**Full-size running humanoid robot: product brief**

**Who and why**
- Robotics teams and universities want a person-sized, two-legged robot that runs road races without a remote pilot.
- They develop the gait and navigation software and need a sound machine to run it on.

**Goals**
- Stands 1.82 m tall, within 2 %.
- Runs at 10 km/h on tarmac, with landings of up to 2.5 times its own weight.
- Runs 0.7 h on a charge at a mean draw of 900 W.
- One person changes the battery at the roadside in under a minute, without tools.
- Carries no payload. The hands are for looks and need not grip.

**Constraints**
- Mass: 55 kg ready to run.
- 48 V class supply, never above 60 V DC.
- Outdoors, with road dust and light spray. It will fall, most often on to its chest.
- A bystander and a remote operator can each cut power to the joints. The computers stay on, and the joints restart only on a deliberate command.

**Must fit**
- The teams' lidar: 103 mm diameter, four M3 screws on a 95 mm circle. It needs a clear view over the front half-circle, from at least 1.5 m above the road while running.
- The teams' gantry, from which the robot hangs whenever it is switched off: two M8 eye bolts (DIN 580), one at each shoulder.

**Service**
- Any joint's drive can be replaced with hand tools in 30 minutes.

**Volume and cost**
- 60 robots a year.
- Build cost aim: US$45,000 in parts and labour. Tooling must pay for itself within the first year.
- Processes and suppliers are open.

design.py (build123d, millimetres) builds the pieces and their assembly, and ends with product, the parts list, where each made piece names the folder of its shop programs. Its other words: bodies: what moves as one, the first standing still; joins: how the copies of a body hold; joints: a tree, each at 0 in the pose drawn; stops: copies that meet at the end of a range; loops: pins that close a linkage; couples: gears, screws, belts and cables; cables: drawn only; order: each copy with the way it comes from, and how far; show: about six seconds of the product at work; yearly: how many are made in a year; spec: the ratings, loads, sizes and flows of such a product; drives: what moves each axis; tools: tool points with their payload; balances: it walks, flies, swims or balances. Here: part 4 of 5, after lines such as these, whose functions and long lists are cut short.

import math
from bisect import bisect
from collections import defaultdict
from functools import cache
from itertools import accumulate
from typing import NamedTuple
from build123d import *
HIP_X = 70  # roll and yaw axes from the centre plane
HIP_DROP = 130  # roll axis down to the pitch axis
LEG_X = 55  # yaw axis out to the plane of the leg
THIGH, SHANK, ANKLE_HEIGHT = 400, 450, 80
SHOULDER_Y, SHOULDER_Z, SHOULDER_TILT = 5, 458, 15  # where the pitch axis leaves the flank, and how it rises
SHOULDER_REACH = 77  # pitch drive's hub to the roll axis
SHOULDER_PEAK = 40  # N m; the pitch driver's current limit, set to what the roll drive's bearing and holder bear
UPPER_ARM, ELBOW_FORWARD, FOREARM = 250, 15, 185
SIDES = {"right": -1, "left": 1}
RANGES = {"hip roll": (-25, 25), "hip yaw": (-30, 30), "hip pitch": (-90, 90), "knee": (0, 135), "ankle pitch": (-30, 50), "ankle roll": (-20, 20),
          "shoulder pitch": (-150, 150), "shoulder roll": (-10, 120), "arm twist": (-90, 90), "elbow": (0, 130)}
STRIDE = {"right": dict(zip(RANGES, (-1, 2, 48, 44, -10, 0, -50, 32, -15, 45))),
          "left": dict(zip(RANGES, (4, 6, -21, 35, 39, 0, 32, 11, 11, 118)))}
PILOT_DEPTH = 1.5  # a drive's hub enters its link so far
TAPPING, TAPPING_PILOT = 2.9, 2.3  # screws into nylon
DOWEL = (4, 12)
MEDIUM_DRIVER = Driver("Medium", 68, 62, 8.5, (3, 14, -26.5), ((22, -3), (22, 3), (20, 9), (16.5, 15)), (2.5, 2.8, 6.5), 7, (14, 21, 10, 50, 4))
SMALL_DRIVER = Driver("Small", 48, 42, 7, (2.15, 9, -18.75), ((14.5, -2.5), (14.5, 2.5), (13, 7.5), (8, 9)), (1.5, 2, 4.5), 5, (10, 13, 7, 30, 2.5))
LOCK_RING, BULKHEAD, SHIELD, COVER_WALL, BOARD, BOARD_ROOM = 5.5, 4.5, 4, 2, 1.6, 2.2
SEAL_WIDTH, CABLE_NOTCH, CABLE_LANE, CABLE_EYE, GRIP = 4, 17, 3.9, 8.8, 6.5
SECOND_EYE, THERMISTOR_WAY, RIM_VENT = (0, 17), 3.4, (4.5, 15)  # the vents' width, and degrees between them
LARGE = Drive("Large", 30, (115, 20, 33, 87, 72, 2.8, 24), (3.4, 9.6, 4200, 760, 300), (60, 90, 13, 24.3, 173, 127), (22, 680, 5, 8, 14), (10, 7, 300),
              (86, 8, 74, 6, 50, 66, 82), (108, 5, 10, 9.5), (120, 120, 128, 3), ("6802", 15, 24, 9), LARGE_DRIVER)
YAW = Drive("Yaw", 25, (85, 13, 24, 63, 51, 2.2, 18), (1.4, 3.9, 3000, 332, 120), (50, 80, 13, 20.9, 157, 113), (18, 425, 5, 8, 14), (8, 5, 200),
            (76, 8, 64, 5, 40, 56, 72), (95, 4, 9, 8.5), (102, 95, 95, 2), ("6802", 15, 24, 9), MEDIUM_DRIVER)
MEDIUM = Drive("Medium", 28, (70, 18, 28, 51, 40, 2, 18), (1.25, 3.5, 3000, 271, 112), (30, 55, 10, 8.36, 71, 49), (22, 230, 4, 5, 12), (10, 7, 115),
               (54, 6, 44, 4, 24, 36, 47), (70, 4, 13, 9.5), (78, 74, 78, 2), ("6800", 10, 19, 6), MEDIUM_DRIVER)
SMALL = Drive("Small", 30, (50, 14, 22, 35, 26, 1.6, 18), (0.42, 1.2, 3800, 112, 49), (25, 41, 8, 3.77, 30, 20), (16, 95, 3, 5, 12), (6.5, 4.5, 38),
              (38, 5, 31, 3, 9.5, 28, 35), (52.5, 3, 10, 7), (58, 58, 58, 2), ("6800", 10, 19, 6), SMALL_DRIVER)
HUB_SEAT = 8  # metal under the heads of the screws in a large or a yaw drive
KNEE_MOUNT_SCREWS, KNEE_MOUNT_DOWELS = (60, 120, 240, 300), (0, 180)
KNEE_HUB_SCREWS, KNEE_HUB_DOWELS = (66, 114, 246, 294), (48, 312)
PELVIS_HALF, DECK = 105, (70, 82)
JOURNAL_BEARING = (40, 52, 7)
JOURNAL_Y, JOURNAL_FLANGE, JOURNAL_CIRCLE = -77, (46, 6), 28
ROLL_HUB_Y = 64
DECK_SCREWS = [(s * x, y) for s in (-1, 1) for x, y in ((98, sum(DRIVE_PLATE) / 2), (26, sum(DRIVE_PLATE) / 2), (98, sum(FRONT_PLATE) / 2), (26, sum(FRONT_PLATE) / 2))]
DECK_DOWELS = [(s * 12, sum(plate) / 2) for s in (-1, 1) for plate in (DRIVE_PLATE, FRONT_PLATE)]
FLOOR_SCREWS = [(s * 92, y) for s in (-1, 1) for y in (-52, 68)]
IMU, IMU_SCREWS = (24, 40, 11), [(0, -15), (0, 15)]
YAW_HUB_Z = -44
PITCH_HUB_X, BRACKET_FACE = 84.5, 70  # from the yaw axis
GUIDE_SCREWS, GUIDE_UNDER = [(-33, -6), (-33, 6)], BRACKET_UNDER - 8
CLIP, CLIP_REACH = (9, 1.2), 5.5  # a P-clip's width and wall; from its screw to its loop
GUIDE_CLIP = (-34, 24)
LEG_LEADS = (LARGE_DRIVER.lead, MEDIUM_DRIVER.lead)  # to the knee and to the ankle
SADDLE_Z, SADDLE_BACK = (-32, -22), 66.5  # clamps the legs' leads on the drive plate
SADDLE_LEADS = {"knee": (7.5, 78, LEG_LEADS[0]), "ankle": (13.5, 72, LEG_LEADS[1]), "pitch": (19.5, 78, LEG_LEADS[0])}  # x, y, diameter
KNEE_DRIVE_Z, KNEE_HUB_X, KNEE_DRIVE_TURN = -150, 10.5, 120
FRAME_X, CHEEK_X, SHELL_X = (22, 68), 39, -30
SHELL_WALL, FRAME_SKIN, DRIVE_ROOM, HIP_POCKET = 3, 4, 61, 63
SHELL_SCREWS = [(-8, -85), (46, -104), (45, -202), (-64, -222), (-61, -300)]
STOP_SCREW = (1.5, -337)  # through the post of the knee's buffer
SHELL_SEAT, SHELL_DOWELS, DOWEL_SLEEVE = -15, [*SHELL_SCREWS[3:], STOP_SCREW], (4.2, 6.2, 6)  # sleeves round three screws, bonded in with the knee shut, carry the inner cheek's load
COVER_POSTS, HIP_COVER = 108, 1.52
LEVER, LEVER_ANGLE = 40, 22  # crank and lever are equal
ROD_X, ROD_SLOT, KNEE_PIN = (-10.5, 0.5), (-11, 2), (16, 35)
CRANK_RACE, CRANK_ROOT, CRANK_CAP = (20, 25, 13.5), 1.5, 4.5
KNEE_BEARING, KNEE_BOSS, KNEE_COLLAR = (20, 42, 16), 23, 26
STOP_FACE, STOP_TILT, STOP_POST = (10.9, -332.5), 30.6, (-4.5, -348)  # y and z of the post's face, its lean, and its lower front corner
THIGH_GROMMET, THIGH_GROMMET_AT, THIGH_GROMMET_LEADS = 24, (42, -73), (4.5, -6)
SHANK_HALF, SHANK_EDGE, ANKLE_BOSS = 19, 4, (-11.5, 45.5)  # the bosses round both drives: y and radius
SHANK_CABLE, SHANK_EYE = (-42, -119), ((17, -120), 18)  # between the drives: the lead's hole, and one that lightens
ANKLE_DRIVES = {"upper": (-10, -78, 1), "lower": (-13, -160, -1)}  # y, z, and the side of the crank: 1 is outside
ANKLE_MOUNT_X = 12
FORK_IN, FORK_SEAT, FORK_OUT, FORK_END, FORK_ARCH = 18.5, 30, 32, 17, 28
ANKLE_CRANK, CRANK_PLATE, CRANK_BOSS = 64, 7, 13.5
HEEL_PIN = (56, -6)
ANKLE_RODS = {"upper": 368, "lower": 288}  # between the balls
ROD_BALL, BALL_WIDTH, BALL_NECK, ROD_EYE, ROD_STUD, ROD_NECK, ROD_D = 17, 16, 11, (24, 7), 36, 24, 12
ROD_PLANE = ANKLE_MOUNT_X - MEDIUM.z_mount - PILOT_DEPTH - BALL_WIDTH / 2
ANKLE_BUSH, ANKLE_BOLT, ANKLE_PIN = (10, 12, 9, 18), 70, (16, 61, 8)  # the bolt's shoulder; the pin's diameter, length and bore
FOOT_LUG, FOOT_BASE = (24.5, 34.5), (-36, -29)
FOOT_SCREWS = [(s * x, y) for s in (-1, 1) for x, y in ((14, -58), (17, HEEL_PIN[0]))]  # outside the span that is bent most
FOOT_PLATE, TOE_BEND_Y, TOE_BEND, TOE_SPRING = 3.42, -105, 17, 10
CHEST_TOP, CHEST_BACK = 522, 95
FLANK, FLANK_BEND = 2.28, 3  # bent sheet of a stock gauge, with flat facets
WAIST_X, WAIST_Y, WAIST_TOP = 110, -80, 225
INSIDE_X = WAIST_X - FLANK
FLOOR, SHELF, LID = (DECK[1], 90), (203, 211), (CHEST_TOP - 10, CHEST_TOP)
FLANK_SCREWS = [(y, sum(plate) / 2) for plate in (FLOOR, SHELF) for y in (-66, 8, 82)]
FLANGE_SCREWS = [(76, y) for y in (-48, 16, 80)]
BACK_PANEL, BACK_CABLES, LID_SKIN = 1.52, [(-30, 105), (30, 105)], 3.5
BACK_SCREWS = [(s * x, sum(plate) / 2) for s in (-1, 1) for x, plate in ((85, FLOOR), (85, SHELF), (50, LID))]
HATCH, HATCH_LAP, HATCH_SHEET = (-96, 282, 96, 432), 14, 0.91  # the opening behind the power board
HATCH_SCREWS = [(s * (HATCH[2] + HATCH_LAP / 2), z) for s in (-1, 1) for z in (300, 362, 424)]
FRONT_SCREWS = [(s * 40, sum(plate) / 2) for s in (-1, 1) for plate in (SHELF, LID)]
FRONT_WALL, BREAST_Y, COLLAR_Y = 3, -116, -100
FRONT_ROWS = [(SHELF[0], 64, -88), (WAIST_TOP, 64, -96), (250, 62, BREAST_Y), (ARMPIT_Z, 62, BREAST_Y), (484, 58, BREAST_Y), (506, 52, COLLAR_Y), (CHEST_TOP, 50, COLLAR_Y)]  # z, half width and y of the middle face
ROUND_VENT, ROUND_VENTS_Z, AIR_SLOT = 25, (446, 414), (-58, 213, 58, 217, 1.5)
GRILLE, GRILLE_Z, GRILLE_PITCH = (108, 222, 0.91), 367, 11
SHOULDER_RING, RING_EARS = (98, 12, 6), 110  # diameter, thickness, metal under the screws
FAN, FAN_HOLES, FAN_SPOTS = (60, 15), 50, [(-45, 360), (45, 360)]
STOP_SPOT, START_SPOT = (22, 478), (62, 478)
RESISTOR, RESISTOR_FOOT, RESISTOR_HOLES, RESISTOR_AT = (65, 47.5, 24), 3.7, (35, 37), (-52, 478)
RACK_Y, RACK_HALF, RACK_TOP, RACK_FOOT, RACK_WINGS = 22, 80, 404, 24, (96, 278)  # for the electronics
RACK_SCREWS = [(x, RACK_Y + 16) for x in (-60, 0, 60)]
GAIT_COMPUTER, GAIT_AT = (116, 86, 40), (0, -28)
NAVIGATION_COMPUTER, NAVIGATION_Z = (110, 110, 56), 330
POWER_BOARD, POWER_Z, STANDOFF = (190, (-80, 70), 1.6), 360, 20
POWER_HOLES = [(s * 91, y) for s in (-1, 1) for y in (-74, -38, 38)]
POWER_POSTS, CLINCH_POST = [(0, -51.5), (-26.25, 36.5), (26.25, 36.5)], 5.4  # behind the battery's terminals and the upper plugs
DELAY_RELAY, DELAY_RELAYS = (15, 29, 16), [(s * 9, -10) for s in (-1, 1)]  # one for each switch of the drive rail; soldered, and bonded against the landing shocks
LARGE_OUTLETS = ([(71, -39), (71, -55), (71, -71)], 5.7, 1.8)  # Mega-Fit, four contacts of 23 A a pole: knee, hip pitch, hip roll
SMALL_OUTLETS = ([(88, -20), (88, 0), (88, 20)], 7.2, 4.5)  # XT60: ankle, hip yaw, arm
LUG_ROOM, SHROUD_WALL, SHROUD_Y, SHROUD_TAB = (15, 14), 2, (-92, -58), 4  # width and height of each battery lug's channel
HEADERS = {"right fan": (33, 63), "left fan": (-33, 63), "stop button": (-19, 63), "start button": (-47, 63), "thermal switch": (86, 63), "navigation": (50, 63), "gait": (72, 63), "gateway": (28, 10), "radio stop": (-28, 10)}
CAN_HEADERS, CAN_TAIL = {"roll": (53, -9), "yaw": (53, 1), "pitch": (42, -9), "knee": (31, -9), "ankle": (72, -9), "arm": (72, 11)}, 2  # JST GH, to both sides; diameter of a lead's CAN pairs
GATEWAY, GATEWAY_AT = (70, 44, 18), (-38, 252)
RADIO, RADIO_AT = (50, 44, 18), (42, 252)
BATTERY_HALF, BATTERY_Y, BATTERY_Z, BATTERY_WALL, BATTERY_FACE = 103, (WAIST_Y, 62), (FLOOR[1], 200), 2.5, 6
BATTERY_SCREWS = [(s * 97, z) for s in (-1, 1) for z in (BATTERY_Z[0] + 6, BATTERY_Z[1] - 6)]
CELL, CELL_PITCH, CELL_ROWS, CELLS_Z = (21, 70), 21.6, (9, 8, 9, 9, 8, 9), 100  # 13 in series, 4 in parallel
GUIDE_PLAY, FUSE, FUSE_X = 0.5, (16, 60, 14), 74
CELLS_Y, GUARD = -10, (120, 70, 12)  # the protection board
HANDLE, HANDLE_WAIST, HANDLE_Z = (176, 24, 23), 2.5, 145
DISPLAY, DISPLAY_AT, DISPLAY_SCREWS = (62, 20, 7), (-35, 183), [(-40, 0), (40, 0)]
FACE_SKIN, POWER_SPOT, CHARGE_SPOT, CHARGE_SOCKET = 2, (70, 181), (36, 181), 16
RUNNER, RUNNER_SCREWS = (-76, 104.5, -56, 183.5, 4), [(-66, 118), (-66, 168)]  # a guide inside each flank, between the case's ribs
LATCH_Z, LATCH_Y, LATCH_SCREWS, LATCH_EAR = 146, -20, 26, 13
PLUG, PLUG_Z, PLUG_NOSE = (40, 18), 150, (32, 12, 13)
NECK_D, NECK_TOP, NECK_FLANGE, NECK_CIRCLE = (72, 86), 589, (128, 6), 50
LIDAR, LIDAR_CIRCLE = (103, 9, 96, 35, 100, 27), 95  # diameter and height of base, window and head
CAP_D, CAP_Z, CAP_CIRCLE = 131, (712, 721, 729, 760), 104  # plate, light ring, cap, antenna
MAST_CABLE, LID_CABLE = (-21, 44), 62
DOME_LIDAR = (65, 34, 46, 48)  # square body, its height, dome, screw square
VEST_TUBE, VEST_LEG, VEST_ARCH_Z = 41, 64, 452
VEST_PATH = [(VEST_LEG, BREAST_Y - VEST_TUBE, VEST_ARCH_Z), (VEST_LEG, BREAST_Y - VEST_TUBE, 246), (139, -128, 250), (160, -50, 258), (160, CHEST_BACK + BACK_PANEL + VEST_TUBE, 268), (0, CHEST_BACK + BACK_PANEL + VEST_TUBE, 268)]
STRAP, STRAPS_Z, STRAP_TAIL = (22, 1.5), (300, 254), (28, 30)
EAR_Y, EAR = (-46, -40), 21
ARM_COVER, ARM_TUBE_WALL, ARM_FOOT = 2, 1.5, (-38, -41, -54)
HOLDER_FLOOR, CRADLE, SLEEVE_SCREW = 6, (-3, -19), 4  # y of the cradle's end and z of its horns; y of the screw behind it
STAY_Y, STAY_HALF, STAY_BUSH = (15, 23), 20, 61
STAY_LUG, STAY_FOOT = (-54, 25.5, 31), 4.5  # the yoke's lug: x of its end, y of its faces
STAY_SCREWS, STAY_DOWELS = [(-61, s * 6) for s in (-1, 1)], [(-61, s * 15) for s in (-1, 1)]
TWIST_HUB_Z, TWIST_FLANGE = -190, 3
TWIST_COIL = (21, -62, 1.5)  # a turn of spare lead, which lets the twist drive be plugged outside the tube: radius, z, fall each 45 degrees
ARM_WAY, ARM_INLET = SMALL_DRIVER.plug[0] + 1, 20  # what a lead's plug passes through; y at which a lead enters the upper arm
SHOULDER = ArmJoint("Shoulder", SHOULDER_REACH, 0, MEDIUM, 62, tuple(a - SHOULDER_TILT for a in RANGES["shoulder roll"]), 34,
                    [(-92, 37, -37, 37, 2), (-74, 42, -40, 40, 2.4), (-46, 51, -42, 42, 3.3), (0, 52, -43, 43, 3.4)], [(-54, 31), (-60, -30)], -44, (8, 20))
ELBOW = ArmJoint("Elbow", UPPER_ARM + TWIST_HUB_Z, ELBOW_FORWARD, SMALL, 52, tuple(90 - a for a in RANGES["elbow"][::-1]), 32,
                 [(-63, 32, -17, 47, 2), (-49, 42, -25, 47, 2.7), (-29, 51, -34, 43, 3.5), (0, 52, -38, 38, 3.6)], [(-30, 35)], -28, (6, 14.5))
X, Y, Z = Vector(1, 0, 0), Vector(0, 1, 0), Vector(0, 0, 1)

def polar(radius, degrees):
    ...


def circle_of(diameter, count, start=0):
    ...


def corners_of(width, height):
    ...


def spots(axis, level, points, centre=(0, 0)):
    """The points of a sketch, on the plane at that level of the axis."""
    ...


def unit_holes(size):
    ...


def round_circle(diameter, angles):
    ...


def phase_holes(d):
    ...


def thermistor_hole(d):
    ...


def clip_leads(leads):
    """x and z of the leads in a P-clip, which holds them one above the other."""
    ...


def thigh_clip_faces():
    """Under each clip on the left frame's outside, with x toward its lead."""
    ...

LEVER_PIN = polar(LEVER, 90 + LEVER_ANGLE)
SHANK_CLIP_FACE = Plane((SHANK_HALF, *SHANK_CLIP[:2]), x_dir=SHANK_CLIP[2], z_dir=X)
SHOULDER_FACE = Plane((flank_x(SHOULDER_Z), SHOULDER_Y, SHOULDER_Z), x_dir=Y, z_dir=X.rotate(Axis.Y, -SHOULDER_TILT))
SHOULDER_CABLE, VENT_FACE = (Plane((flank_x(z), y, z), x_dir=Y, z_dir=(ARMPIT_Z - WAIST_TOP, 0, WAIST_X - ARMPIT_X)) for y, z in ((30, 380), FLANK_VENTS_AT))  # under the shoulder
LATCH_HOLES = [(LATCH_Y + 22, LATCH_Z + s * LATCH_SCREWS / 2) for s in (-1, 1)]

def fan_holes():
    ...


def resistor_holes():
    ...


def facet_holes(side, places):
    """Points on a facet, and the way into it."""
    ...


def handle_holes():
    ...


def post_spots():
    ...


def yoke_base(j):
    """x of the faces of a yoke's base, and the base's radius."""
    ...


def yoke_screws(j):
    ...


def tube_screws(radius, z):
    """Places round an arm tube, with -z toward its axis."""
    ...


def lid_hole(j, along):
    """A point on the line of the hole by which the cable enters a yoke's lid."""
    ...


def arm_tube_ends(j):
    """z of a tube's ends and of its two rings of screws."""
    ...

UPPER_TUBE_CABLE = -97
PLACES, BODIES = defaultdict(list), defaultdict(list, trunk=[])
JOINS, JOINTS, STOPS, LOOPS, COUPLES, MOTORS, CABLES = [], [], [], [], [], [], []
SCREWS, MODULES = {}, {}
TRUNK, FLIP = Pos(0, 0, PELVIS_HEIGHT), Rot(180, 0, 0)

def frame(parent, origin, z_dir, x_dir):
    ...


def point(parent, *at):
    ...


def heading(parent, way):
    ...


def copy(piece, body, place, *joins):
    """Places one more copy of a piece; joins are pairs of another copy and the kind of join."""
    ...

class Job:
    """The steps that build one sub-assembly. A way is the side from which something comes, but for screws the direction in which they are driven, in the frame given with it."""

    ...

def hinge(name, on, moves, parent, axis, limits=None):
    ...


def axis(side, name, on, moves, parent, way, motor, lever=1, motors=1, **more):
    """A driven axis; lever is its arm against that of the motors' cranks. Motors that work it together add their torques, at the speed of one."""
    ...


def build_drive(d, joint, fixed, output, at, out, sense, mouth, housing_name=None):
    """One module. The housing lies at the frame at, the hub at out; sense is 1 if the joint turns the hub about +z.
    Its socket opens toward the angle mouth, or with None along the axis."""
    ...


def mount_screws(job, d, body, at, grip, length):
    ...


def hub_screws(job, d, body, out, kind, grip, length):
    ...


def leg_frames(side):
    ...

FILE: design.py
def build_foot(side):
    at, foot = leg_frames(side)[4], f"{side} foot"
    job = Job(foot)
    bracket = job.fit("Foot bracket", foot, at)
    plate = job.fit("Foot plate", foot, at, -Z)
    job.screw("Button screw", 5, 10, foot, at, spots("z", FOOT_BASE[0] - FOOT_PLATE, FOOT_SCREWS), Z)
    midsole = job.fit("Midsole", foot, at, -Z, plate, "glue")
    job.fit("Outsole", foot, at, -Z, midsole, "glue")
    for way in (Y, -Y):
        job.fit("Ankle bush", foot, frame(at, way * FOOT_LUG[0], -way, X), Z, bracket, "press", travel=20)
    return job


def build_ankle_link(job, side, which):
    """A drive across the shank, its crank, and the rod down to the heel."""
    (y, z, outside), length, (*_, shank_at, foot_at) = ANKLE_DRIVES[which], ANKLE_RODS[which], leg_frames(side)
    shank, crank, rod, foot = (f"{side} {n}" for n in ("shank", f"{which} ankle crank", f"{which} ankle rod", "foot"))
    way = X * (outside * SIDES[side])
    centre, heel = Vector(0, y, z), Vector(0, 0, -SHANK) + Vector(0, *HEEL_PIN).rotate(Axis.X, STRIDE[side]["ankle pitch"])
    span = (heel - centre).length
    arm = (heel - centre).normalized().rotate(Axis.X, math.degrees(math.acos((ANKLE_CRANK ** 2 + span ** 2 - length ** 2) / (2 * ANKLE_CRANK * span))))
    at, out = (frame(shank_at, centre + way * (ANKLE_MOUNT_X - MEDIUM.z_mount), way, x_dir) for x_dir in (-Y, arm))
    drive, motor = build_drive(MEDIUM, crank, shank, crank, at, out, 1, SIDES[side] * (60 if which == "upper" else 70))
    job.add(drive, at, -120 * Z)
    mount_screws(job, MEDIUM, shank, at, SHANK_HALF - ANKLE_MOUNT_X, 14)
    tip = centre + arm * ANKLE_CRANK
    top = frame(shank_at, tip + way * ROD_PLANE, tip - heel, way)
    ends, link = (top, top * Pos(0, 0, -length) * FLIP), Job(rod)
    link.fit(f"{which.title()} ankle rod", rod, top)
    for end, body in zip(ends, (crank, foot)):
        link.fit("Jam nut", rod, end * Pos(0, 0, -ROD_NECK))
        link.put([copy("Rod end", rod, end), copy("Rod end ball", body, end * Rot(0, 90, 0))], end, Z)
    link.fit("Ankle crank", crank, out)
    link.fit("Crank bolt", crank, out * Pos(ANKLE_CRANK, 0, -PILOT_DEPTH - BALL_WIDTH) * FLIP, travel=50)
    link.fit("Flange nut", crank, out * Pos(ANKLE_CRANK, 0, CRANK_BOSS), travel=20)
    job.add(link, at, 60 * Z)
    hub_screws(job, MEDIUM, crank, out, "Sunk screw", CRANK_PLATE, 12)
    job.plug(crank)
    hinge(crank, shank, crank, at, Z)
    JOINTS.append({"name": rod, "type": "ball", "on": crank, "moves": rod, "at": point(top, 0, 0, 0), "axis": heading(top, X)})
    LOOPS.append({"between": [rod, foot], "type": "ball", "at": point(ends[1], 0, 0, 0), "axis": heading(top, X)})
    return motor


def build_shank(side):
    s, (_, _, thigh_at, at, foot_at) = SIDES[side], leg_frames(side)
    shank, cross, rod = (f"{side} {n}" for n in ("shank", "ankle cross", "knee rod"))
    job, link = Job(shank), Job(rod)
    bone = job.fit(f"{side.title()} shank", shank, at)
    for way in (X, -X):
        job.fit("Fork bush", shank, frame(at, way * FORK_IN - Z * SHANK, -way, Y), Z, bone, "press", travel=20)
    block = job.fit("Ankle cross", cross, foot_at, -Z)
    job.fit("Ankle pin", cross, frame(foot_at, (0, 0, 0), X, Z), Z, block, "glue")
    job.add(build_foot(side), foot_at, -80 * Z)
    job.fit("Ankle journal", cross, frame(foot_at, -Y * ANKLE_BOLT / 2, -Y, Z), Z, block, "glue")
    job.fit("Ankle nut", cross, frame(foot_at, Y * ANKLE_BOLT / 2, Y, Z), travel=50)
    job.fit("Shank grommet", shank, frame(at, (-s * SHANK_HALF, *SHANK_CABLE), s * X, Y), travel=60)
    upper, lower = (build_ankle_link(job, side, which) for which in ANKLE_DRIVES)
    for piece, way in (("Heel bolt", -s * X), ("Flange nut", s * X)):
        job.fit(piece, f"{side} foot", frame(foot_at, way * (ROD_PLANE + BALL_WIDTH / 2) + Vector(0, *HEEL_PIN), way, Y))
    axis(side, "ankle pitch", shank, cross, foot_at, X, upper, HEEL_PIN[0] / ANKLE_CRANK, len(ANKLE_DRIVES), **{"with": f"{side} ankle roll"})
    axis(side, "ankle roll", cross, f"{side} foot", foot_at, -s * Y, lower, ROD_PLANE / ANKLE_CRANK, len(ANKLE_DRIVES), **{"with": f"{side} ankle pitch"})
    rod_at = thigh_at * Pos(Vector(s * sum(ROD_X) / 2, 0, KNEE_DRIVE_Z) + knee_lever(side))
    eye = link.fit("Knee rod", rod, rod_at)
    for name, z in (("Crank", 0), ("Knee", -THIGH - KNEE_DRIVE_Z)):
        link.fit(f"{name} bush", rod, frame(rod_at, (s * (ROD_X[1] - ROD_X[0]) / 2, 0, z), s * X, Y), Z, eye, "press")
    job.add(link, thigh_at, 80 * Z)
    job.fit("Knee pin", shank, frame(at, (-s * SHANK_HALF, *LEVER_PIN), s * X, Y), -Z, bone, "press")
    job.fit("Knee axle", shank, frame(at, (0, 0, 0), s * X, Y), Z, bone, "press")
    hinge(rod, f"{side} knee crank", rod, rod_at, X)
    LOOPS.append({"between": [rod, shank], "at": point(at, s * sum(ROD_X) / 2, *LEVER_PIN), "axis": heading(at, X)})
    return job


def knee_lever(side):
    return Vector(0, *LEVER_PIN).rotate(Axis.X, STRIDE[side]["knee"])


def build_leg(side):
    s, (_, _, at, shank_at, _) = SIDES[side], leg_frames(side)
    thigh, crank, shank, hand = f"{side} thigh", f"{side} knee crank", f"{side} shank", side.title()
    job, inside = Job(f"{side} leg"), Job(f"{side} thigh shell")
    truss = job.fit(f"{hand} thigh frame", thigh, at)
    job.fit("Crank pad", thigh, at * Pos(min(s * FRAME_X[0], s * (CHEEK_X - 4)), 0, 0), Y, truss, "glue")
    fixed, out = (frame(at, (s * KNEE_HUB_X, 0, KNEE_DRIVE_Z), -s * X, x_dir) for x_dir in (Vector(0, *polar(1, KNEE_DRIVE_TURN)), knee_lever(side)))
    drive, motor = build_drive(LARGE, crank, thigh, crank, fixed, out, 1, s * 90)
    housing, hub = (f"{piece}-{len(PLACES[piece])}" for piece in ("Large housing", "Large hub"))
    drive.put([copy("Mount dowel", thigh, fixed * Pos(*p, LARGE.z_mount - LARGE.mount[1]), housing, "press") for p in round_circle(LARGE.mount[0], KNEE_MOUNT_DOWELS)], fixed, Z, 20)
    drive.put([copy(f"Hub dowel {LARGE.hub[3]}", crank, out * Pos(*p, -LARGE.hub[3]), hub, "press") for p in round_circle(LARGE.hub[2], KNEE_HUB_DOWELS)], out, Z, 20)
    job.add(drive, fixed, -120 * Z)
    mount_screws(job, LARGE, thigh, fixed, HUB_SEAT, 16)
    job.screw("Screw", LARGE.mount[1], 16, thigh, fixed, spots("z", LARGE.z_mount + HUB_SEAT, round_circle(LARGE.mount[0], KNEE_MOUNT_SCREWS)), -Z)
    arm = job.fit("Knee crank", crank, out)
    hub_screws(job, LARGE, crank, out, "Sunk screw", HUB_SEAT, 16)
    job.screw("Sunk screw", LARGE.hub[3], 16, crank, out, spots("z", HUB_SEAT, round_circle(LARGE.hub[2], KNEE_HUB_SCREWS)), -Z)
    pin = out * Pos(LEVER, 0, HUB_SEAT)
    job.fit("Crank race", crank, pin, Z, arm, "glue")
    axle = f"Knee axle-{len(PLACES['Knee axle']) + 1}"
    cheeks = [frame(shank_at, way * KNEE_BOSS, way, Y) for way in (s * X, -s * X)]
    job.bearing("Knee bearing", (thigh, shank), cheeks[0], Z, truss, axle)
    job.add(build_shank(side), at, -s * 120 * X)
    job.fit("Crank cap", crank, pin * Pos(0, 0, CRANK_RACE[2]))
    job.screw("Sunk screw", 6, 12, crank, pin, [(0, 0, CRANK_RACE[2] + CRANK_CAP)], -Z)
    job.put([copy("Dowel sleeve", thigh, frame(at, (s * (FRAME_X[0] + DOWEL_SLEEVE[2] / 2), y, z), -s * X, Y), truss, "glue") for y, z in SHELL_DOWELS], at, -s * X, 20)
    shell = inside.fit(f"{hand} thigh shell", thigh, at)
    inside.bearing("Knee bearing", (thigh, shank), cheeks[1], Z, shell, axle)
    buffer = inside.fit("Knee buffer", thigh, frame(at, (0, *STOP_FACE), (0, *polar(1, -STOP_TILT)), X), Z, shell, "glue")
    STOPS.append({"joint": f"{side} knee", "at": RANGES["knee"][1] - STRIDE[side]["knee"], "between": [f"{hand} shank-1", buffer]})
    job.add(inside, at, -s * 120 * X)
    job.screw("Screw", 4, 45, thigh, at, spots("x", s * SHELL_SEAT, [*SHELL_SCREWS, STOP_SCREW]), s * X)
    for cheek in cheeks:
        job.fit("Knee cap", shank, cheek * Pos(0, 0, KNEE_BEARING[2]))
        job.screw("Sunk screw", 8, 16, shank, cheek, [(0, 0, KNEE_BEARING[2] + 5.5)], -Z)
    axis(side, "knee", thigh, shank, shank_at, X, motor)
    hinge(crank, thigh, crank, fixed, Z)
    return job


def build_pelvis(job):
    plate = job.fit("Drive plate", "trunk", TRUNK)
    for side, s in SIDES.items():
        (roll, yaw, *_), carrier = leg_frames(side), f"{side} yaw carrier"
        at, out = frame(TRUNK, (s * HIP_X, ROLL_HUB_Y, 0), -Y, Z), frame(roll, (0, ROLL_HUB_Y, 0), -Y, Z)
        drive, motor = build_drive(LARGE, f"{side} hip roll", "trunk", carrier, at, out, s, s * 90, "Roll drive housing")
        job.add(drive, at, -120 * Z)
        mount_screws(job, LARGE, "trunk", at, HUB_SEAT, 16)
        job.fit("Yaw carrier", carrier, roll, -Y)
        hub_screws(job, LARGE, carrier, out, "Screw", HUB_SEAT, 16)
        axis(side, "hip roll", "trunk", carrier, roll, -s * Y, motor)
        at, out = (frame(link, (0, 0, YAW_HUB_Z), -Z, x_dir) for link, x_dir in ((roll, -Y), (yaw, -s * X)))
        drive, motor = build_drive(YAW, f"{side} hip yaw", carrier, f"{side} hip bracket", at, out, -s, 180)
        job.add(drive, at, -120 * Z)
        mount_screws(job, YAW, carrier, at, HUB_SEAT, 14)
        axis(side, "hip yaw", carrier, f"{side} hip bracket", roll, s * Z, motor)
        job.plug(f"{side} hip yaw")
    front = job.fit("Front plate", "trunk", TRUNK, -Y)
    for side, s in SIDES.items():
        carrier, at = f"{side} yaw carrier", frame(leg_frames(side)[0], (0, JOURNAL_Y, 0), -Y, -s * X)
        job.bearing("Journal bearing", ("trunk", carrier), at * Pos(0, 0, -JOURNAL_BEARING[2]), Z, front)
        job.fit("Journal", carrier, at)
        job.screw("Screw", 4, 20, carrier, at, spots("z", 0, circle_of(JOURNAL_CIRCLE, 4)), -Z)
    job.put([copy("Dowel", "trunk", TRUNK * Pos(x, y, DECK[0] - DOWEL[1] / 2), plate if y > 0 else front, "press") for x, y in DECK_DOWELS], TRUNK, Z)
    deck = Job("deck")
    deck.fit("Deck", "trunk", TRUNK)
    deck.fit("Inertial unit", "trunk", frame(TRUNK, (0, 0, DECK[0]), -Z, X))
    deck.screw("Screw", 3, 12, "trunk", TRUNK, spots("z", DECK[1] - 6, IMU_SCREWS), -Z)
    job.add(deck, TRUNK, 80 * Z)
    job.screw("Screw", 5, 16, "trunk", TRUNK, spots("z", DECK[1] - 6, DECK_SCREWS), -Z)


def build_hip(job, side):
    s, (_, yaw, *_), bracket = SIDES[side], leg_frames(side), f"{side} hip bracket"
    at, thigh_at = frame(yaw, (0, 0, 0), Z, s * X), leg_frames(side)[2]
    job.fit("Hip bracket", bracket, at, -Z)
    hub_screws(job, YAW, bracket, frame(yaw, (0, 0, YAW_HUB_Z), -Z, X), "Screw", HUB_SEAT, 16)
    fixed, out = frame(yaw, (s * PITCH_HUB_X, 0, -HIP_DROP), s * X, Vector(0, *polar(1, -30))), frame(thigh_at, (s * (PITCH_HUB_X - LEG_X), 0, 0), s * X, Y)
    drive, motor = build_drive(LARGE, f"{side} hip pitch", bracket, f"{side} thigh", fixed, out, -s, s * 90)
    job.add(drive, at, -48 * X, -150 * Z)
    mount_screws(job, LARGE, bracket, fixed, HUB_SEAT, 16)
    job.fit("Cable guide", bracket, at, -s * Y)
    job.screw("Screw", 3, 12, bracket, at, spots("z", GUIDE_UNDER + 4, GUIDE_SCREWS), Z)
    axis(side, "hip pitch", bracket, f"{side} thigh", thigh_at, -X, motor)


def clip_frames(side):
    """The clips of one leg's leads: on the hip bracket, two on the thigh, and on the shank."""
    s, (_, yaw, thigh, shank, _) = SIDES[side], leg_frames(side)
    faces = [(yaw, Plane((*GUIDE_CLIP, GUIDE_UNDER), x_dir=-X, z_dir=-Z)), *((thigh, face) for face in thigh_clip_faces()), (shank, SHANK_CLIP_FACE)]
    return [frame(link, *[(s * v.X, v.Y, v.Z) for v in (face.origin, face.z_dir, face.x_dir)]) for link, face in faces]


def hang_leg(job, side):
    s, at, thigh = SIDES[side], leg_frames(side)[2], f"{side} thigh"
    job.add(build_leg(side), at, s * 120 * X)
    hub_screws(job, LARGE, thigh, frame(at, (s * (PITCH_HUB_X - LEG_X), 0, 0), s * X, Y), "Screw", HUB_SEAT, 16)
    cover = frame(at, (s * (FRAME_X[1] - HIP_COVER), 0, 0), s * X, Y)
    job.fit("Hip cover", thigh, cover)
    job.screw("Button screw", 3, 6, thigh, cover, spots("z", HIP_COVER, circle_of(COVER_POSTS, 4)), -Z)
    for name in ("hip roll", "hip pitch", "knee crank"):
        job.plug(f"{side} {name}")
    job.fit("Thigh grommet", thigh, frame(at, (s * (FRAME_X[1] - FRAME_SKIN), *THIGH_GROMMET_AT), s * X, Z), Z, f"{side.title()} thigh frame-1", "press", travel=10)
    hip, *others = clip_frames(side)
    job.fit("Twin cable clip", f"{side} hip bracket", hip, travel=30)
    job.screw("Tapping screw", TAPPING, 9.5, f"{side} hip bracket", hip, [(0, 0, 2 * CLIP[1])], -Z)
    for clip, body in zip(others, (thigh, thigh, f"{side} shank")):
        job.fit("Cable clip", body, clip, (X + Z).normalized(), travel=30)
        job.screw("Button screw", 3, 8, body, clip, [(0, 0, 2 * CLIP[1])], -Z)


def on_flank(side, plane):
    """The frame of a plane on the left flank's outside, or of its like on the right."""
    s, (x, y, z) = SIDES[side], plane.origin
    return frame(TRUNK, (s * x, y, z), (s * plane.z_dir.X, 0, plane.z_dir.Z), Y)


def arm_frames(side):
    """Yoke and tube of the shoulder, and yoke and tube of the elbow."""
    s, a, face = SIDES[side], STRIDE[side], on_flank(side, SHOULDER_FACE)
    centre = face * Pos(0, 0, SHOULDER_REACH - MEDIUM.z_mount - FLANK)
    shoulder = Pos(centre.position) * Rot(0, -s * SHOULDER_TILT, 0) * Rot(-a["shoulder pitch"], 0, 0) * Rot(0, 0, 90 - 90 * s)
    upper = shoulder * Rot(0, SHOULDER_TILT - a["shoulder roll"], 0)
    elbow = frame(upper * Rot(0, 0, 90 - 90 * s + s * a["arm twist"]), (0, -ELBOW_FORWARD, -UPPER_ARM), Y, -Z)
    return shoulder, upper, elbow, elbow * Rot(0, a["elbow"] - 90, 0)


def root_hub(j, yoke_at):
    """The frame of the hub that carries a yoke."""
    return frame(yoke_at, (-j.reach, 0, j.offset), X, -Y)


def screw_tube(job, j, body, at, z, kind, size, length):
    for place in tube_screws(j.tube / 2, z):
        job.screw(kind, size, length, body, at, [place.origin], -place.z_dir)


def build_arm_link(j, side, name, yoke, body, yoke_at, at, way):
    """The drive in its holder and sleeve, and the tube."""
    job, fixed, out = Job(body), frame(at, (0, EAR_Y[1], 0), -Y, -Z), frame(yoke_at, (0, EAR_Y[1], 0), -Y, X)
    job.fit(f"{j.name} drive holder", body, at)
    drive, motor = build_drive(SMALL, f"{side} {name}", body, yoke, fixed, out, way.Y, -115)  # near mid-swing its plug points up the yoke
    job.add(drive, fixed, -90 * Z)
    mount_screws(job, SMALL, body, fixed, j.holder[0], j.holder[0] + 6)
    job.fit(f"{j.name} sleeve", body, at, Y)
    job.screw("Tapping screw", TAPPING, 13, body, at, [(0, SLEEVE_SCREW, ARM_FOOT[0] - HOLDER_FLOOR)], Z)
    if j is SHOULDER:
        ear = Job(f"{side} shoulder stay")
        stay = ear.fit("Shoulder stay", yoke, yoke_at)
        ear.fit("Stay bush", yoke, frame(yoke_at, (0, STAY_Y[0], 0), Y, X), Z, stay, "press")
        job.add(ear, yoke_at, 60 * Y)
    job.fit("Upper arm tube" if j is SHOULDER else "Forearm tube", body, at * Rot(0, 0, 90 - 90 * SIDES[side]), -Z)
    screw_tube(job, j, body, at, arm_tube_ends(j)[2], "Button screw", 3, 6)
    axis(side, name, yoke, body, yoke_at, way, motor)
    job.plug(f"{side} {name}")
    return job


def hang_arm_link(job, j, link, yoke, at):
    arm = job.fit(f"{j.name} yoke", yoke, at, X)
    hub_screws(job, j.root, yoke, root_hub(j, at), "Sunk screw", yoke_base(j)[1] + j.reach, 4 + 2 * j.root.hub[3])
    if j is SHOULDER:
        job.put([copy("Stay dowel", yoke, frame(at, p, Y, X), arm, "press") for p in spots("y", STAY_LUG[2] - DOWEL[0], STAY_DOWELS)], at, Y, 20)
    job.add(link, at, 6 * Y, 120 * X)
    if j is SHOULDER:
        job.screw("Sunk screw", 4, 10, yoke, at, spots("y", STAY_LUG[2] + STAY_FOOT, STAY_SCREWS), -Y)
    hub_screws(job, SMALL, yoke, frame(at, (0, EAR_Y[1], 0), -Y, X), "Sunk screw", EAR_Y[1] - EAR_Y[0], 10)
    job.fit(f"{j.name} yoke cover", yoke, at, -Y, travel=60)
    job.screw("Button screw", 3, 8, yoke, at, spots("y", EAR_Y[0] - 2, yoke_screws(j)), Y)
    job.fit(f"{j.name} lid", yoke, at, Y, travel=60)
    job.screw("Tapping screw", TAPPING, 13, yoke, at, spots("y", 4, j.posts), -Y)


def build_arm(job, side):
    s, (shoulder_at, upper_at, elbow_at, fore_at) = SIDES[side], arm_frames(side)
    shoulder, upper, elbow, forearm = (f"{side} {n}" for n in ("shoulder", "upper arm", "elbow yoke", "forearm"))
    fore = build_arm_link(ELBOW, side, "elbow", elbow, forearm, elbow_at, fore_at, Y)
    fore.fit(f"{side.title()} hand", forearm, frame(fore_at, (0, 0, -FOREARM), Z, -Y), -Z)
    screw_tube(fore, ELBOW, forearm, fore_at, arm_tube_ends(ELBOW)[3], "Tapping screw", TAPPING, 9.5)
    arm, twist = build_arm_link(SHOULDER, side, "shoulder roll", shoulder, upper, shoulder_at, upper_at, -Y), Job(f"{side} twist mount")
    twist.fit("Twist mount", upper, upper_at)
    fixed = frame(upper_at, (0, 0, TWIST_HUB_Z), -Z, -s * X)
    drive, motor = build_drive(SMALL, f"{side} arm twist", upper, elbow, fixed, root_hub(ELBOW, elbow_at), -s, None)
    twist.add(drive, fixed, -90 * Z)
    mount_screws(twist, SMALL, upper, fixed, TWIST_HUB_Z - SMALL.z_mount - arm_tube_ends(SHOULDER)[1] + TWIST_FLANGE, 25)
    twist.plug(f"{side} arm twist")
    arm.add(twist, fixed, 120 * Z)
    screw_tube(arm, SHOULDER, upper, upper_at, arm_tube_ends(SHOULDER)[3], "Button screw", 3, 6)
    axis(side, "arm twist", upper, elbow, upper_at, s * Z, motor)
    hang_arm_link(arm, ELBOW, fore, elbow, elbow_at)
    hang_arm_link(job, SHOULDER, arm, shoulder, shoulder_at)


def build_flank(side):
    job, face, yoke_at = Job(f"{side} flank"), on_flank(side, SHOULDER_FACE), arm_frames(side)[0]
    s, sheet = SIDES[side], job.fit(f"{side.title()} flank", "trunk", TRUNK)
    job.put([copy("Latch nut", "trunk", frame(TRUNK, (s * INSIDE_X, y, z), -s * X, Y), sheet, "press") for y, z in LATCH_HOLES], TRUNK, -s * X, 10)
    job.fit("Battery guide", "trunk", TRUNK * Pos(min(s * INSIDE_X, s * (BATTERY_HALF + GUIDE_PLAY)), 0, 0), -s * X)
    job.screw("Tapping screw", TAPPING, 6.5, "trunk", TRUNK, spots("x", s * WAIST_X, RUNNER_SCREWS), -s * X)
    job.fit("Flank grommet", "trunk", on_flank(side, SHOULDER_CABLE) * Pos(0, 0, -FLANK), travel=10)
    fixed = face * Pos(0, 0, -MEDIUM.z_mount - FLANK)
    drive, motor = build_drive(MEDIUM, f"{side} shoulder pitch", "trunk", f"{side} shoulder", fixed, root_hub(SHOULDER, yoke_at), -s, 0)
    job.add(drive, fixed, -120 * Z)
    job.fit("Shoulder ring", "trunk", face)
    mount_screws(job, MEDIUM, "trunk", fixed, FLANK + SHOULDER_RING[2], 14)
    job.screw("Screw", 4, 14, "trunk", face, spots("z", -FLANK, circle_of(RING_EARS, 4, 45)), Z)
    axis(side, "shoulder pitch", "trunk", f"{side} shoulder", fixed, -s * Z, motor, peak=SHOULDER_PEAK)
    return job


def screw_unit(job, piece, size, at, grip):
    job.fit(piece, "trunk", at, travel=40)
    job.screw("Screw", 3, 8, "trunk", at, spots("z", -grip, unit_holes(size)), Z)


def panel_part(job, piece, nut, at, wall):
    job.fit(piece, "trunk", at)
    job.fit(nut, "trunk", at * Pos(0, 0, -wall) * FLIP)


def build_shelf():
    job, back = Job("shelf"), RACK_Y + FLANK
    job.fit("Shelf", "trunk", TRUNK)
    rack = job.fit("Rack", "trunk", TRUNK)
    job.put([copy("Clinch standoff", "trunk", POWER_AT * Pos(u, v, -STANDOFF - FLANK), rack, "press") for u, v in POWER_POSTS], POWER_AT, -Z)
    job.screw("Button screw", 4, 10, "trunk", TRUNK, spots("z", SHELF[1] + FLANK, RACK_SCREWS), -Z)
    for piece, size, (x, z) in (("Bus gateway", GATEWAY, GATEWAY_AT), ("Radio stop", RADIO, RADIO_AT)):
        screw_unit(job, piece, size, frame(TRUNK, (x, back, z), Y, X), FLANK)
    screw_unit(job, "Gait computer", GAIT_COMPUTER, TRUNK * Pos(*GAIT_AT, SHELF[1]), 3.5)
    screw_unit(job, "Navigation computer", NAVIGATION_COMPUTER, frame(TRUNK, (0, RACK_Y, NAVIGATION_Z), -Y, X), FLANK)
    job.put([copy("Standoff", "trunk", POWER_AT * Pos(u, v, -STANDOFF)) for u, v in POWER_HOLES], POWER_AT, Z)
    job.screw("Screw", 3, 6, "trunk", POWER_AT, spots("z", -STANDOFF - FLANK, POWER_HOLES), Z)
    board = job.fit("Power board", "trunk", POWER_AT)
    job.put([copy("Delay relay", "trunk", POWER_AT * Pos(*p, POWER_BOARD[2]), board, "glue") for p in DELAY_RELAYS], POWER_AT, Z, 40)
    job.screw("Screw", 3, 5, "trunk", POWER_AT, spots("z", POWER_BOARD[2], POWER_HOLES + POWER_POSTS[1:]), -Z)
    job.fit("Terminal shroud", "trunk", POWER_AT * Pos(0, 0, POWER_BOARD[2]))
    job.screw("Screw", 3, 12, "trunk", POWER_AT, spots("z", POWER_BOARD[2] + SHROUD_TAB, POWER_POSTS[:1]), -Z)
    return job


def build_mast():
    job, top, under = Job("mast"), Job("mast cap"), NECK_TOP - NECK_FLANGE[1]
    top.fit("Cap plate", "trunk", TRUNK)
    top.fit("Cap grommet", "trunk", TRUNK * Pos(*MAST_CABLE, CAP_Z[0]), travel=10)
    top.put([copy("Post", "trunk", TRUNK * Pos(*p)) for p in post_spots()], TRUNK, -Z)
    top.screw("Screw", 4, 10, "trunk", TRUNK, spots("z", CAP_Z[0] + 3, post_spots()), -Z)
    top.fit("Dome lidar", "trunk", TRUNK * Pos(0, 0, CAP_Z[0] + 3))
    top.screw("Screw", 3, 8, "trunk", TRUNK, spots("z", CAP_Z[0], corners_of(DOME_LIDAR[3], DOME_LIDAR[3])), Z)
    top.fit("Light ring", "trunk", TRUNK)
    cap = top.fit("Cap", "trunk", TRUNK)
    top.screw("Tapping screw", TAPPING, 13, "trunk", TRUNK, spots("z", CAP_Z[0], circle_of(CAP_CIRCLE, 4, 45)), Z)
    top.fit("Antenna", "trunk", TRUNK * Pos(0, 0, CAP_Z[3]), Z, cap, "glue")
    job.fit("Neck", "trunk", TRUNK)
    job.put([copy("Lidar", "trunk", TRUNK * Pos(0, 0, NECK_TOP)), copy("Lidar window", "trunk", TRUNK * Pos(0, 0, NECK_TOP + LIDAR[1]))], TRUNK, Z)
    job.screw("Screw", 3, 12, "trunk", TRUNK, spots("z", under, circle_of(LIDAR_CIRCLE, 4, 45)), Z)
    job.add(top, TRUNK, 120 * Z)
    job.screw("Screw", 4, 14, "trunk", TRUNK, spots("z", under, post_spots()), Z)
    job.fit("Mast base", "trunk", TRUNK, -Z)
    job.fit("Lid", "trunk", TRUNK, -Z)
    for name, y in (("Neck", 0), ("Lid", LID_CABLE)):
        job.fit(f"{name} grommet", "trunk", TRUNK * Pos(0, y, LID[1] - LID_SKIN), -Z, travel=10)
    job.screw("Screw", 5, 25, "trunk", TRUNK, spots("z", LID[1] - LID_SKIN, circle_of(NECK_CIRCLE, 4, 45)), Z)
    return job


def build_back():
    job, outside = Job("back"), CHEST_BACK + BACK_PANEL
    panel = job.fit("Back panel", "trunk", TRUNK)
    job.put([copy("Latch nut", "trunk", frame(TRUNK, at, -Y, X), panel, "press") for at in spots("y", CHEST_BACK, HATCH_SCREWS)], TRUNK, -Y, 10)
    job.put([copy("Back grommet", "trunk", frame(TRUNK, (x, CHEST_BACK, z), Y, X)) for x, z in BACK_CABLES], TRUNK, Y, 10)
    screw_unit(job, "Battery plug", PLUG, frame(TRUNK, (0, CHEST_BACK, PLUG_Z), -Y, X), BACK_PANEL)
    panel_part(job, "Stop button", "Stop button nut", frame(TRUNK, (STOP_SPOT[0], outside, STOP_SPOT[1]), Y, X), BACK_PANEL)
    panel_part(job, "Start button", "Button nut", frame(TRUNK, (START_SPOT[0], outside, START_SPOT[1]), Y, X), BACK_PANEL)
    job.fit("Brake resistor", "trunk", frame(TRUNK, (RESISTOR_AT[0], CHEST_BACK, RESISTOR_AT[1]), -Y, X))
    job.screw("Button screw", 4, 10, "trunk", TRUNK, spots("y", outside, resistor_holes()), -Y)
    job.put([copy("Nut M4", "trunk", frame(TRUNK, at, -Y, X)) for at in spots("y", CHEST_BACK - RESISTOR_FOOT, resistor_holes())], TRUNK, -Y, 30)
    return job


def build_hatch():
    job, inside = Job("hatch"), CHEST_BACK + BACK_PANEL
    job.fit("Hatch", "trunk", TRUNK)
    job.put([copy("Fan", "trunk", frame(TRUNK, (x, inside, z), -Y, X)) for x, z in FAN_SPOTS], TRUNK, -Y)
    job.screw("Button screw", 4, 10, "trunk", TRUNK, spots("y", inside + HATCH_SHEET, fan_holes()), -Y)
    return job

def build_battery():
    job, face, grip, front = Job("battery"), Job("battery face"), Job("battery handle"), BATTERY_Y[0] - BATTERY_FACE
    case = job.fit("Battery case", "trunk", TRUNK)
    job.fit("Battery socket", "trunk", frame(TRUNK, (0, BATTERY_Y[1], PLUG_Z), Y, -X), Z, case, "glue")
    cells = job.fit("Cells", "trunk", TRUNK * Pos(0, CELLS_Y, CELLS_Z), -Y, case, "glue", travel=160)
    job.fit("Cell guard", "trunk", TRUNK * Pos(0, CELLS_Y, CELLS_Z + CELL[1] + 4), -Y, cells, "glue")
    job.fit("Battery fuse", "trunk", TRUNK * Pos(FUSE_X, CELLS_Y, CELLS_Z + CELL[1] + 4), -Y, cells, "glue")
    face.fit("Battery face", "trunk", TRUNK)
    face.fit("Charge display", "trunk", frame(TRUNK, (DISPLAY_AT[0], front + FACE_SKIN, DISPLAY_AT[1]), Y, X))
    face.screw("Button screw", 3, 8, "trunk", TRUNK, spots("y", front, DISPLAY_SCREWS, DISPLAY_AT), Y)
    for piece, nut, (x, z) in (("Power button", "Button nut", POWER_SPOT), ("Charge socket", "Charge socket nut", CHARGE_SPOT)):
        panel_part(face, piece, nut, frame(TRUNK, (x, front, z), -Y, X), FACE_SKIN)
    handle = grip.fit("Battery handle", "trunk", frame(TRUNK, (0, front, HANDLE_Z), -Y, X))
    grip.put([copy("Handle insert", "trunk", frame(TRUNK, (x, front, z), Y, X), handle, "press") for x, z in handle_holes()], TRUNK, Y, 20)
    face.add(grip, TRUNK, -60 * Y)
    face.screw("Button screw", 5, 16, "trunk", TRUNK, spots("y", BATTERY_Y[0], handle_holes()), -Y)
    job.add(face, TRUNK, -60 * Y)
    job.screw("Tapping screw", TAPPING, 16, "trunk", TRUNK, spots("y", front, BATTERY_SCREWS), Y)
    return job


def build_chest(job):
    job.fit("Floor", "trunk", TRUNK)
    job.screw("Sunk screw", 5, 16, "trunk", TRUNK, spots("z", FLOOR[1], FLOOR_SCREWS), -Z)
    for side, s in SIDES.items():
        job.add(build_flank(side), TRUNK, s * 120 * X)
        job.screw("Button screw", 4, 10, "trunk", TRUNK, spots("x", s * WAIST_X, FLANK_SCREWS[:3]), -s * X)
    job.add(build_shelf(), TRUNK, 200 * Y)
    job.add(build_mast(), TRUNK, 200 * Y)
    for s in SIDES.values():
        job.screw("Button screw", 4, 10, "trunk", TRUNK, spots("x", s * WAIST_X, FLANK_SCREWS[3:]), -s * X)
        job.screw("Button screw", 4, 10, "trunk", TRUNK, [(s * x, y, CHEST_TOP) for x, y in FLANGE_SCREWS], -Z)
    for side in SIDES:
        job.plug(f"{side} shoulder pitch")
    job.add(build_back(), TRUNK, 40 * Y, 200 * Z)
    job.screw("Button screw", 4, 10, "trunk", TRUNK, spots("y", CHEST_BACK + BACK_PANEL, BACK_SCREWS), -Y)
    job.add(build_hatch(), TRUNK, 120 * Y)
    job.screw("Button screw", 3, 6, "trunk", TRUNK, spots("y", CHEST_BACK + BACK_PANEL + HATCH_SHEET, HATCH_SCREWS), -Y)
    cover = job.fit("Front cover", "trunk", TRUNK * Rot(0, 0, -45), (X - Y).normalized())
    for length, y, plate in ((16, FRONT_ROWS[1][2] + 5, SHELF), (10, COLLAR_Y, LID)):
        job.screw("Button screw", 3, length, "trunk", TRUNK, spots("y", y, [p for p in FRONT_SCREWS if plate[0] < p[1] < plate[1]]), Y)
    job.fit("Grille", "trunk", frame(TRUNK, (0, BREAST_Y, GRILLE_Z), -Y, X), Z, cover, "glue")
    for s in SIDES.values():
        points, way = facet_holes(s, [(z, 0.5) for z in ROUND_VENTS_Z])
        job.put([copy("Vent mesh", "trunk", frame(TRUNK, p + way, way, Z), cover, "glue") for p in points], TRUNK, -way, 20)
    job.add(build_battery(), TRUNK, -200 * Y)
    for s in SIDES.values():
        job.fit("Battery latch", "trunk", frame(TRUNK, (s * WAIST_X, LATCH_Y, LATCH_Z), s * X, -Y))
        job.screw("Button screw", 3, 6, "trunk", TRUNK, spots("x", s * (WAIST_X + 1.5), LATCH_HOLES), -s * X)


def dress(job):
    job.fit("Lead saddle", "trunk", TRUNK, -Z, travel=30)
    job.screw("Screw", 3, 25, "trunk", TRUNK, [(0, SADDLE_BACK, sum(SADDLE_Z) / 2)], Y)
    vest = copy("Vest", "trunk", TRUNK)
    job.steps.append({"put": [vest], "in_place": "tied"})
    for name, z in zip(("Upper strap", "Lower strap"), STRAPS_Z):
        strap = job.fit(name, "trunk", TRUNK, -Y, vest, "glue")
        job.fit("Buckle", "trunk", frame(TRUNK, (0, VEST_PATH[0][1] - VEST_TUBE - STRAP[1], z), -Y, X), Z, strap, "sew")
    job.steps.append({"put": [copy("Bib", "trunk", TRUNK, vest, "glue")], "in_place": "tied"})


POWER_AT = frame(TRUNK, (0, RACK_Y + FLANK + STANDOFF, POWER_Z), Y, -X)
ROBOT = Job("robot")
build_pelvis(ROBOT)
for each in SIDES:
    build_hip(ROBOT, each)
build_chest(ROBOT)
for each in SIDES:
    hang_leg(ROBOT, each)
    build_arm(ROBOT, each)
dress(ROBOT)


# ================================================================ cables
def on(body, parent, *points):
    return [(body, (parent * Pos(*p)).position) for p in points]


def chest(*points):
    return on("trunk", TRUNK, *points)


def cable(diameter, *runs):
    stops = [stop for run in runs for stop in run]
    steps = [(b - a) / (b - a).length ** 2 for (_, a), (_, b) in zip(stops, stops[1:])]
    ways = [before + after for before, after in zip([Vector(), *steps], [*steps, Vector()])]
    CABLES.append({"d": diameter, "finish": "black rubber", "through": [[body, [round(v, 2) for v in at], [round(v, 3) for v in way.normalized()]] for (body, at), way in zip(stops, ways)]})


def plugged(joint):
    """Into the tail of a drive's plug."""
    m = MODULES[joint]
    return on(m.body, m.mouth, *[(0, 0, m.size.board.plug[1] + stub) for stub in (2, 0)])


def notch(joint, lane):
    """From the driver board, out through a cover's notch."""
    body, at, d, *_ = MODULES[joint]
    return on(body, at, *[(x, CABLE_LANE * lane, d.z_notch) for x in (d.board.diameter / 2, d.shell[2] / 2)])


def on_board(x, y, height):
    """A point over the power board."""
    return x, RACK_Y + FLANK + STANDOFF + POWER_BOARD[2] + height, POWER_Z + y


def outlet(s, k, large=True):
    """From the plug in one of the power board's outlets, backward."""
    x, y = (LARGE_OUTLETS if large else SMALL_OUTLETS)[0][k]
    return chest(*[on_board(s * x, y, up) for up in (3, 6)])


def header(name):
    """From one of the power board's small plugs, backward."""
    x, y = HEADERS[name]
    return chest(*[on_board(-x, y, up) for up in (4, 8)])


def wire_leg(side):
    """Each lead is clamped on both sides of each joint that it crosses, with a loop for the joint's whole range between."""
    s, (roll, yaw, thigh, shank, _), clips = SIDES[side], leg_frames(side), clip_frames(side)
    here = lambda body, parent, *points: on(f"{side} {body}" if body != "trunk" else body, parent, *[(s * x, y, z) for x, y, z in points])
    trunk, (thick, thin) = lambda *points: here("trunk", TRUNK, *points), LEG_LEADS
    saddle = lambda lead: trunk(*[(*SADDLE_LEADS[lead][:2], z) for z in SADDLE_Z[::-1]])
    grommet = lambda k: here("thigh", thigh, *[(x, THIGH_GROMMET_AT[0], THIGH_GROMMET_AT[1] + THIGH_GROMMET_LEADS[k]) for x in (FRAME_X[1] - FRAME_SKIN - 2, FRAME_X[1] + 2)])

    def clipped(body, n, way, leads=(thin,), k=0):
        x, z = clip_leads(leads)[k]
        return on(f"{side} {body}", clips[n], *[(x, s * way * end * CLIP[0] / 2, z) for end in (-1, 1)])

    cable(thick, outlet(s, 2), trunk((70, 75, 279), (63, 88, 245), (56, 84, 222), (51, 81, 190), (49, 80, 160), (46, 81, 129), (BACK_CABLES[1][0] + 1, CHEST_BACK - 1, BACK_CABLES[1][1] + 1), (BACK_CABLES[1][0] - 1, CHEST_BACK + 2, BACK_CABLES[1][1] - 1), (10, 118, 90), (6, 138, 81), (16, 154, 76)), plugged(f"{side} hip roll"))
    cable(thin, outlet(s, 1, False), trunk((92, 74, 350), (99, 84, 326), (99, 86, 290), (88, 68, 207), (70, 74, 140), (63, 77, 86), (65, 70, 67), (68, 52, 54)), plugged(f"{side} hip yaw"))
    cable(thick, outlet(s, 1), trunk((66, 76, 293), (59, 84, 272), (50, 79, 242), (44, 73, 210), (39, 71, 150), (39, 72, 112), (36, 74, 76), (28, 77, 47), (19, 79, 22), (16, 78, -4)), saddle("pitch"),
          trunk((28, 76, -57), (25, 95, -83), (32, 138, -80)), here("hip bracket", yaw, (2, 150, -88), (17, 123, -111)), plugged(f"{side} hip pitch"))
    cable(thick, outlet(s, 0), trunk((65, 77, 310), (58, 86, 294), (42, 83, 259), (32, 75, 209), (29, 72, 149), (29, 72, 112), (25, 73, 76), (17, 74, 48), (7, 76, 20), (6, 77, -4)), saddle("knee"),
          trunk((7, 83, -51), (6, 110, -70), (6, 135, -92), (6, 134, -126), (9, 107, -145)), here("hip bracket", yaw, (-54, 80, -134), (-48, 67, -103), (-45, 48, -76)),
          clipped("hip bracket", 0, -1, LEG_LEADS), here("hip bracket", yaw, (-46, -10, -94), (-45, -15, -124)),
          here("thigh", thigh, (-97, 19, -51), (-78, 46, -80), (-52, 55, -84), (-18, 53, -79), (21, 48, -72)), grommet(0), here("thigh", thigh, (92, 31, -64), (103, 14, -62)), plugged(f"{side} knee crank"))
    cable(thin, outlet(s, 0, False), trunk((88, 74, 331), (87, 84, 306), (85, 84, 280), (78, 68, 222), (70, 70, 180), (54, 69, 124), (50, 70, 76), (36, 70, 46), (19, 70, 19), (13, 69, -5)), saddle("ankle"),
          trunk((15, 77, -51), (15, 104, -70), (15, 125, -96), (17, 117, -127)), here("hip bracket", yaw, (-46, 89, -136), (-42, 63, -116), (-43, 47, -86)),
          clipped("hip bracket", 0, -1, LEG_LEADS, 1), here("hip bracket", yaw, (-41, -2, -97), (-35, -6, -129)),
          here("thigh", thigh, (-86, 22, -45), (-70, 40, -86), (-42, 49, -90), (-14, 46, -84), (20, 43, -79)), grommet(1), here("thigh", thigh, (91, 50, -93), (84, 66, -145), (75, 49, -195)),
          clipped("thigh", 1, -1), here("thigh", thigh, (68, -29, -242)), clipped("thigh", 2, -1), here("thigh", thigh, (51, -46, -300), (68, -64, -337), (75, -74, -379)),
          here("shank", shank, (51, -55, 29), (27, -40, -5)), clipped("shank", 3, 1), here("shank", shank, (30, -50, -70), (46, -50, -98), (56, -32, -118)), plugged(f"{side} lower ankle crank"))
    cable(thin, notch(f"{side} lower ankle crank", 1), here("shank", shank, (53, -82, -156), (70, -87, -124), (59, -61, -107), *[(end * (SHANK_HALF + out), *SHANK_CABLE) for end, out in ((1, 2), (1, 0), (-1, 0), (-1, 2))], (-47, -37, -117)), plugged(f"{side} upper ankle crank"))


def wire_arm(side):
    s, (shoulder, upper, elbow, _) = SIDES[side], arm_frames(side)
    here = lambda *points: chest(*[(s * x, y, z) for x, y, z in points])
    hole, yoke, arm, twist = SHOULDER_CABLE.origin, f"{side} shoulder", f"{side} upper arm", MODULES[f"{side} arm twist"]
    cable(MEDIUM_DRIVER.lead, outlet(s, 2, False), here((85, 71, 389), (74, 82, 412), (55, 81, 434), (43, 65, 442)), plugged(f"{side} shoulder pitch"))
    cable(SMALL_DRIVER.lead, notch(f"{side} shoulder pitch", -1), here((63, 62, 442), (90, 65, 438), (105, 54, 405), hole - Vector(8, -5, -3), hole + Vector(6, -1, -2), (167, 39, 339), (208, 28, 375)),
          on(yoke, shoulder, *[lid_hole(SHOULDER, t) for t in (58, 37)], (-65, 13, -22), (-57, 10, -9), (-47, 15, -2), (-42, 25, 4), (-39, 33, 7)), plugged(f"{side} shoulder roll"))
    radius, level, fall = TWIST_COIL
    coil = [(*polar(radius, 135 + 45 * k), level - fall * k) for k in range(8)]
    cable(SMALL_DRIVER.lead, notch(f"{side} shoulder roll", 0), on(arm, upper, (0, ARM_INLET + 6, ARM_FOOT[1]), (-2, ARM_INLET + 1, ARM_FOOT[2]), *coil, (-19, 18, -61), (-15, -14, -67)), plugged(f"{side} arm twist"))
    cable(SMALL_DRIVER.lead, on(arm, twist.at, (*SECOND_EYE, SMALL.z_board - BOARD - 2), (*SECOND_EYE, SMALL.z_end - 2)),
          on(arm, upper * Rot(0, 0, 90 - 90 * s), (0, SHOULDER.tube / 2, UPPER_TUBE_CABLE), (0, 50, UPPER_TUBE_CABLE - 12), (9, 70, -149)),
          on(f"{side} elbow yoke", elbow, *[lid_hole(ELBOW, t) for t in (44, 20)], (-42, 24, 28)), plugged(f"{side} elbow"))


def wire_bus(side):
    """Over its outlet, each lead's CAN pairs leave the jacket for a plug of their own."""
    ways = {"roll": [(70, -76, 20), (60, -66, 20), (57, -50, 19), (57, -32, 19), (54, -16, 17)], "yaw": [(91, -7, 25), (74, -5, 27), (58, -1, 21)],
            "pitch": [(68, -61, 22), (59, -49, 23), (57, -33, 23), (46, -16, 19)], "knee": [(68, -45, 24), (57, -30, 27), (37, -16, 21)],
            "ankle": [(88, -26, 24), (81, -17, 26), (74, -11, 19)], "arm": [(86, 27, 23), (81, 18, 26), (74, 12, 20)]}
    for name, way in ways.items():
        cable(CAN_TAIL, chest(*[on_board(SIDES[side] * x, y, up) for x, y, up in (*way, *[(*CAN_HEADERS[name], up) for up in (8, 4)])]))


def wire_motor(body, at, d, *_):
    """Each phase, and the thermistor's pair, has its own hole in the end shield; two tails lead from the socket to the board."""
    top, coil = d.z_board - BOARD, d.motor[3] / 2 + 3
    for hole, size in [*((hole, d.board.wire[1]) for hole in phase_holes(d)), (thermistor_hole(d), 1.6)]:
        start = Vector(*hole) * max(coil / math.hypot(*hole), 1)
        cable(size, on(body, at, (start.X, start.Y, d.z_shield + 2), (*hole, d.z_rim), (*hole, top)))
    for u, v in d.board.supply[:2]:
        lane = math.copysign(d.board.wire[1] / 2 + 0.3, -v)
        cable(d.board.wire[1], on(body, at, (d.motor[0] / 2 + 1, lane, d.z_notch - 1) if d is LARGE else (2, lane, d.z_end + COVER_WALL + 1), (u, -v, top - d.board.wire[1] / 2)))
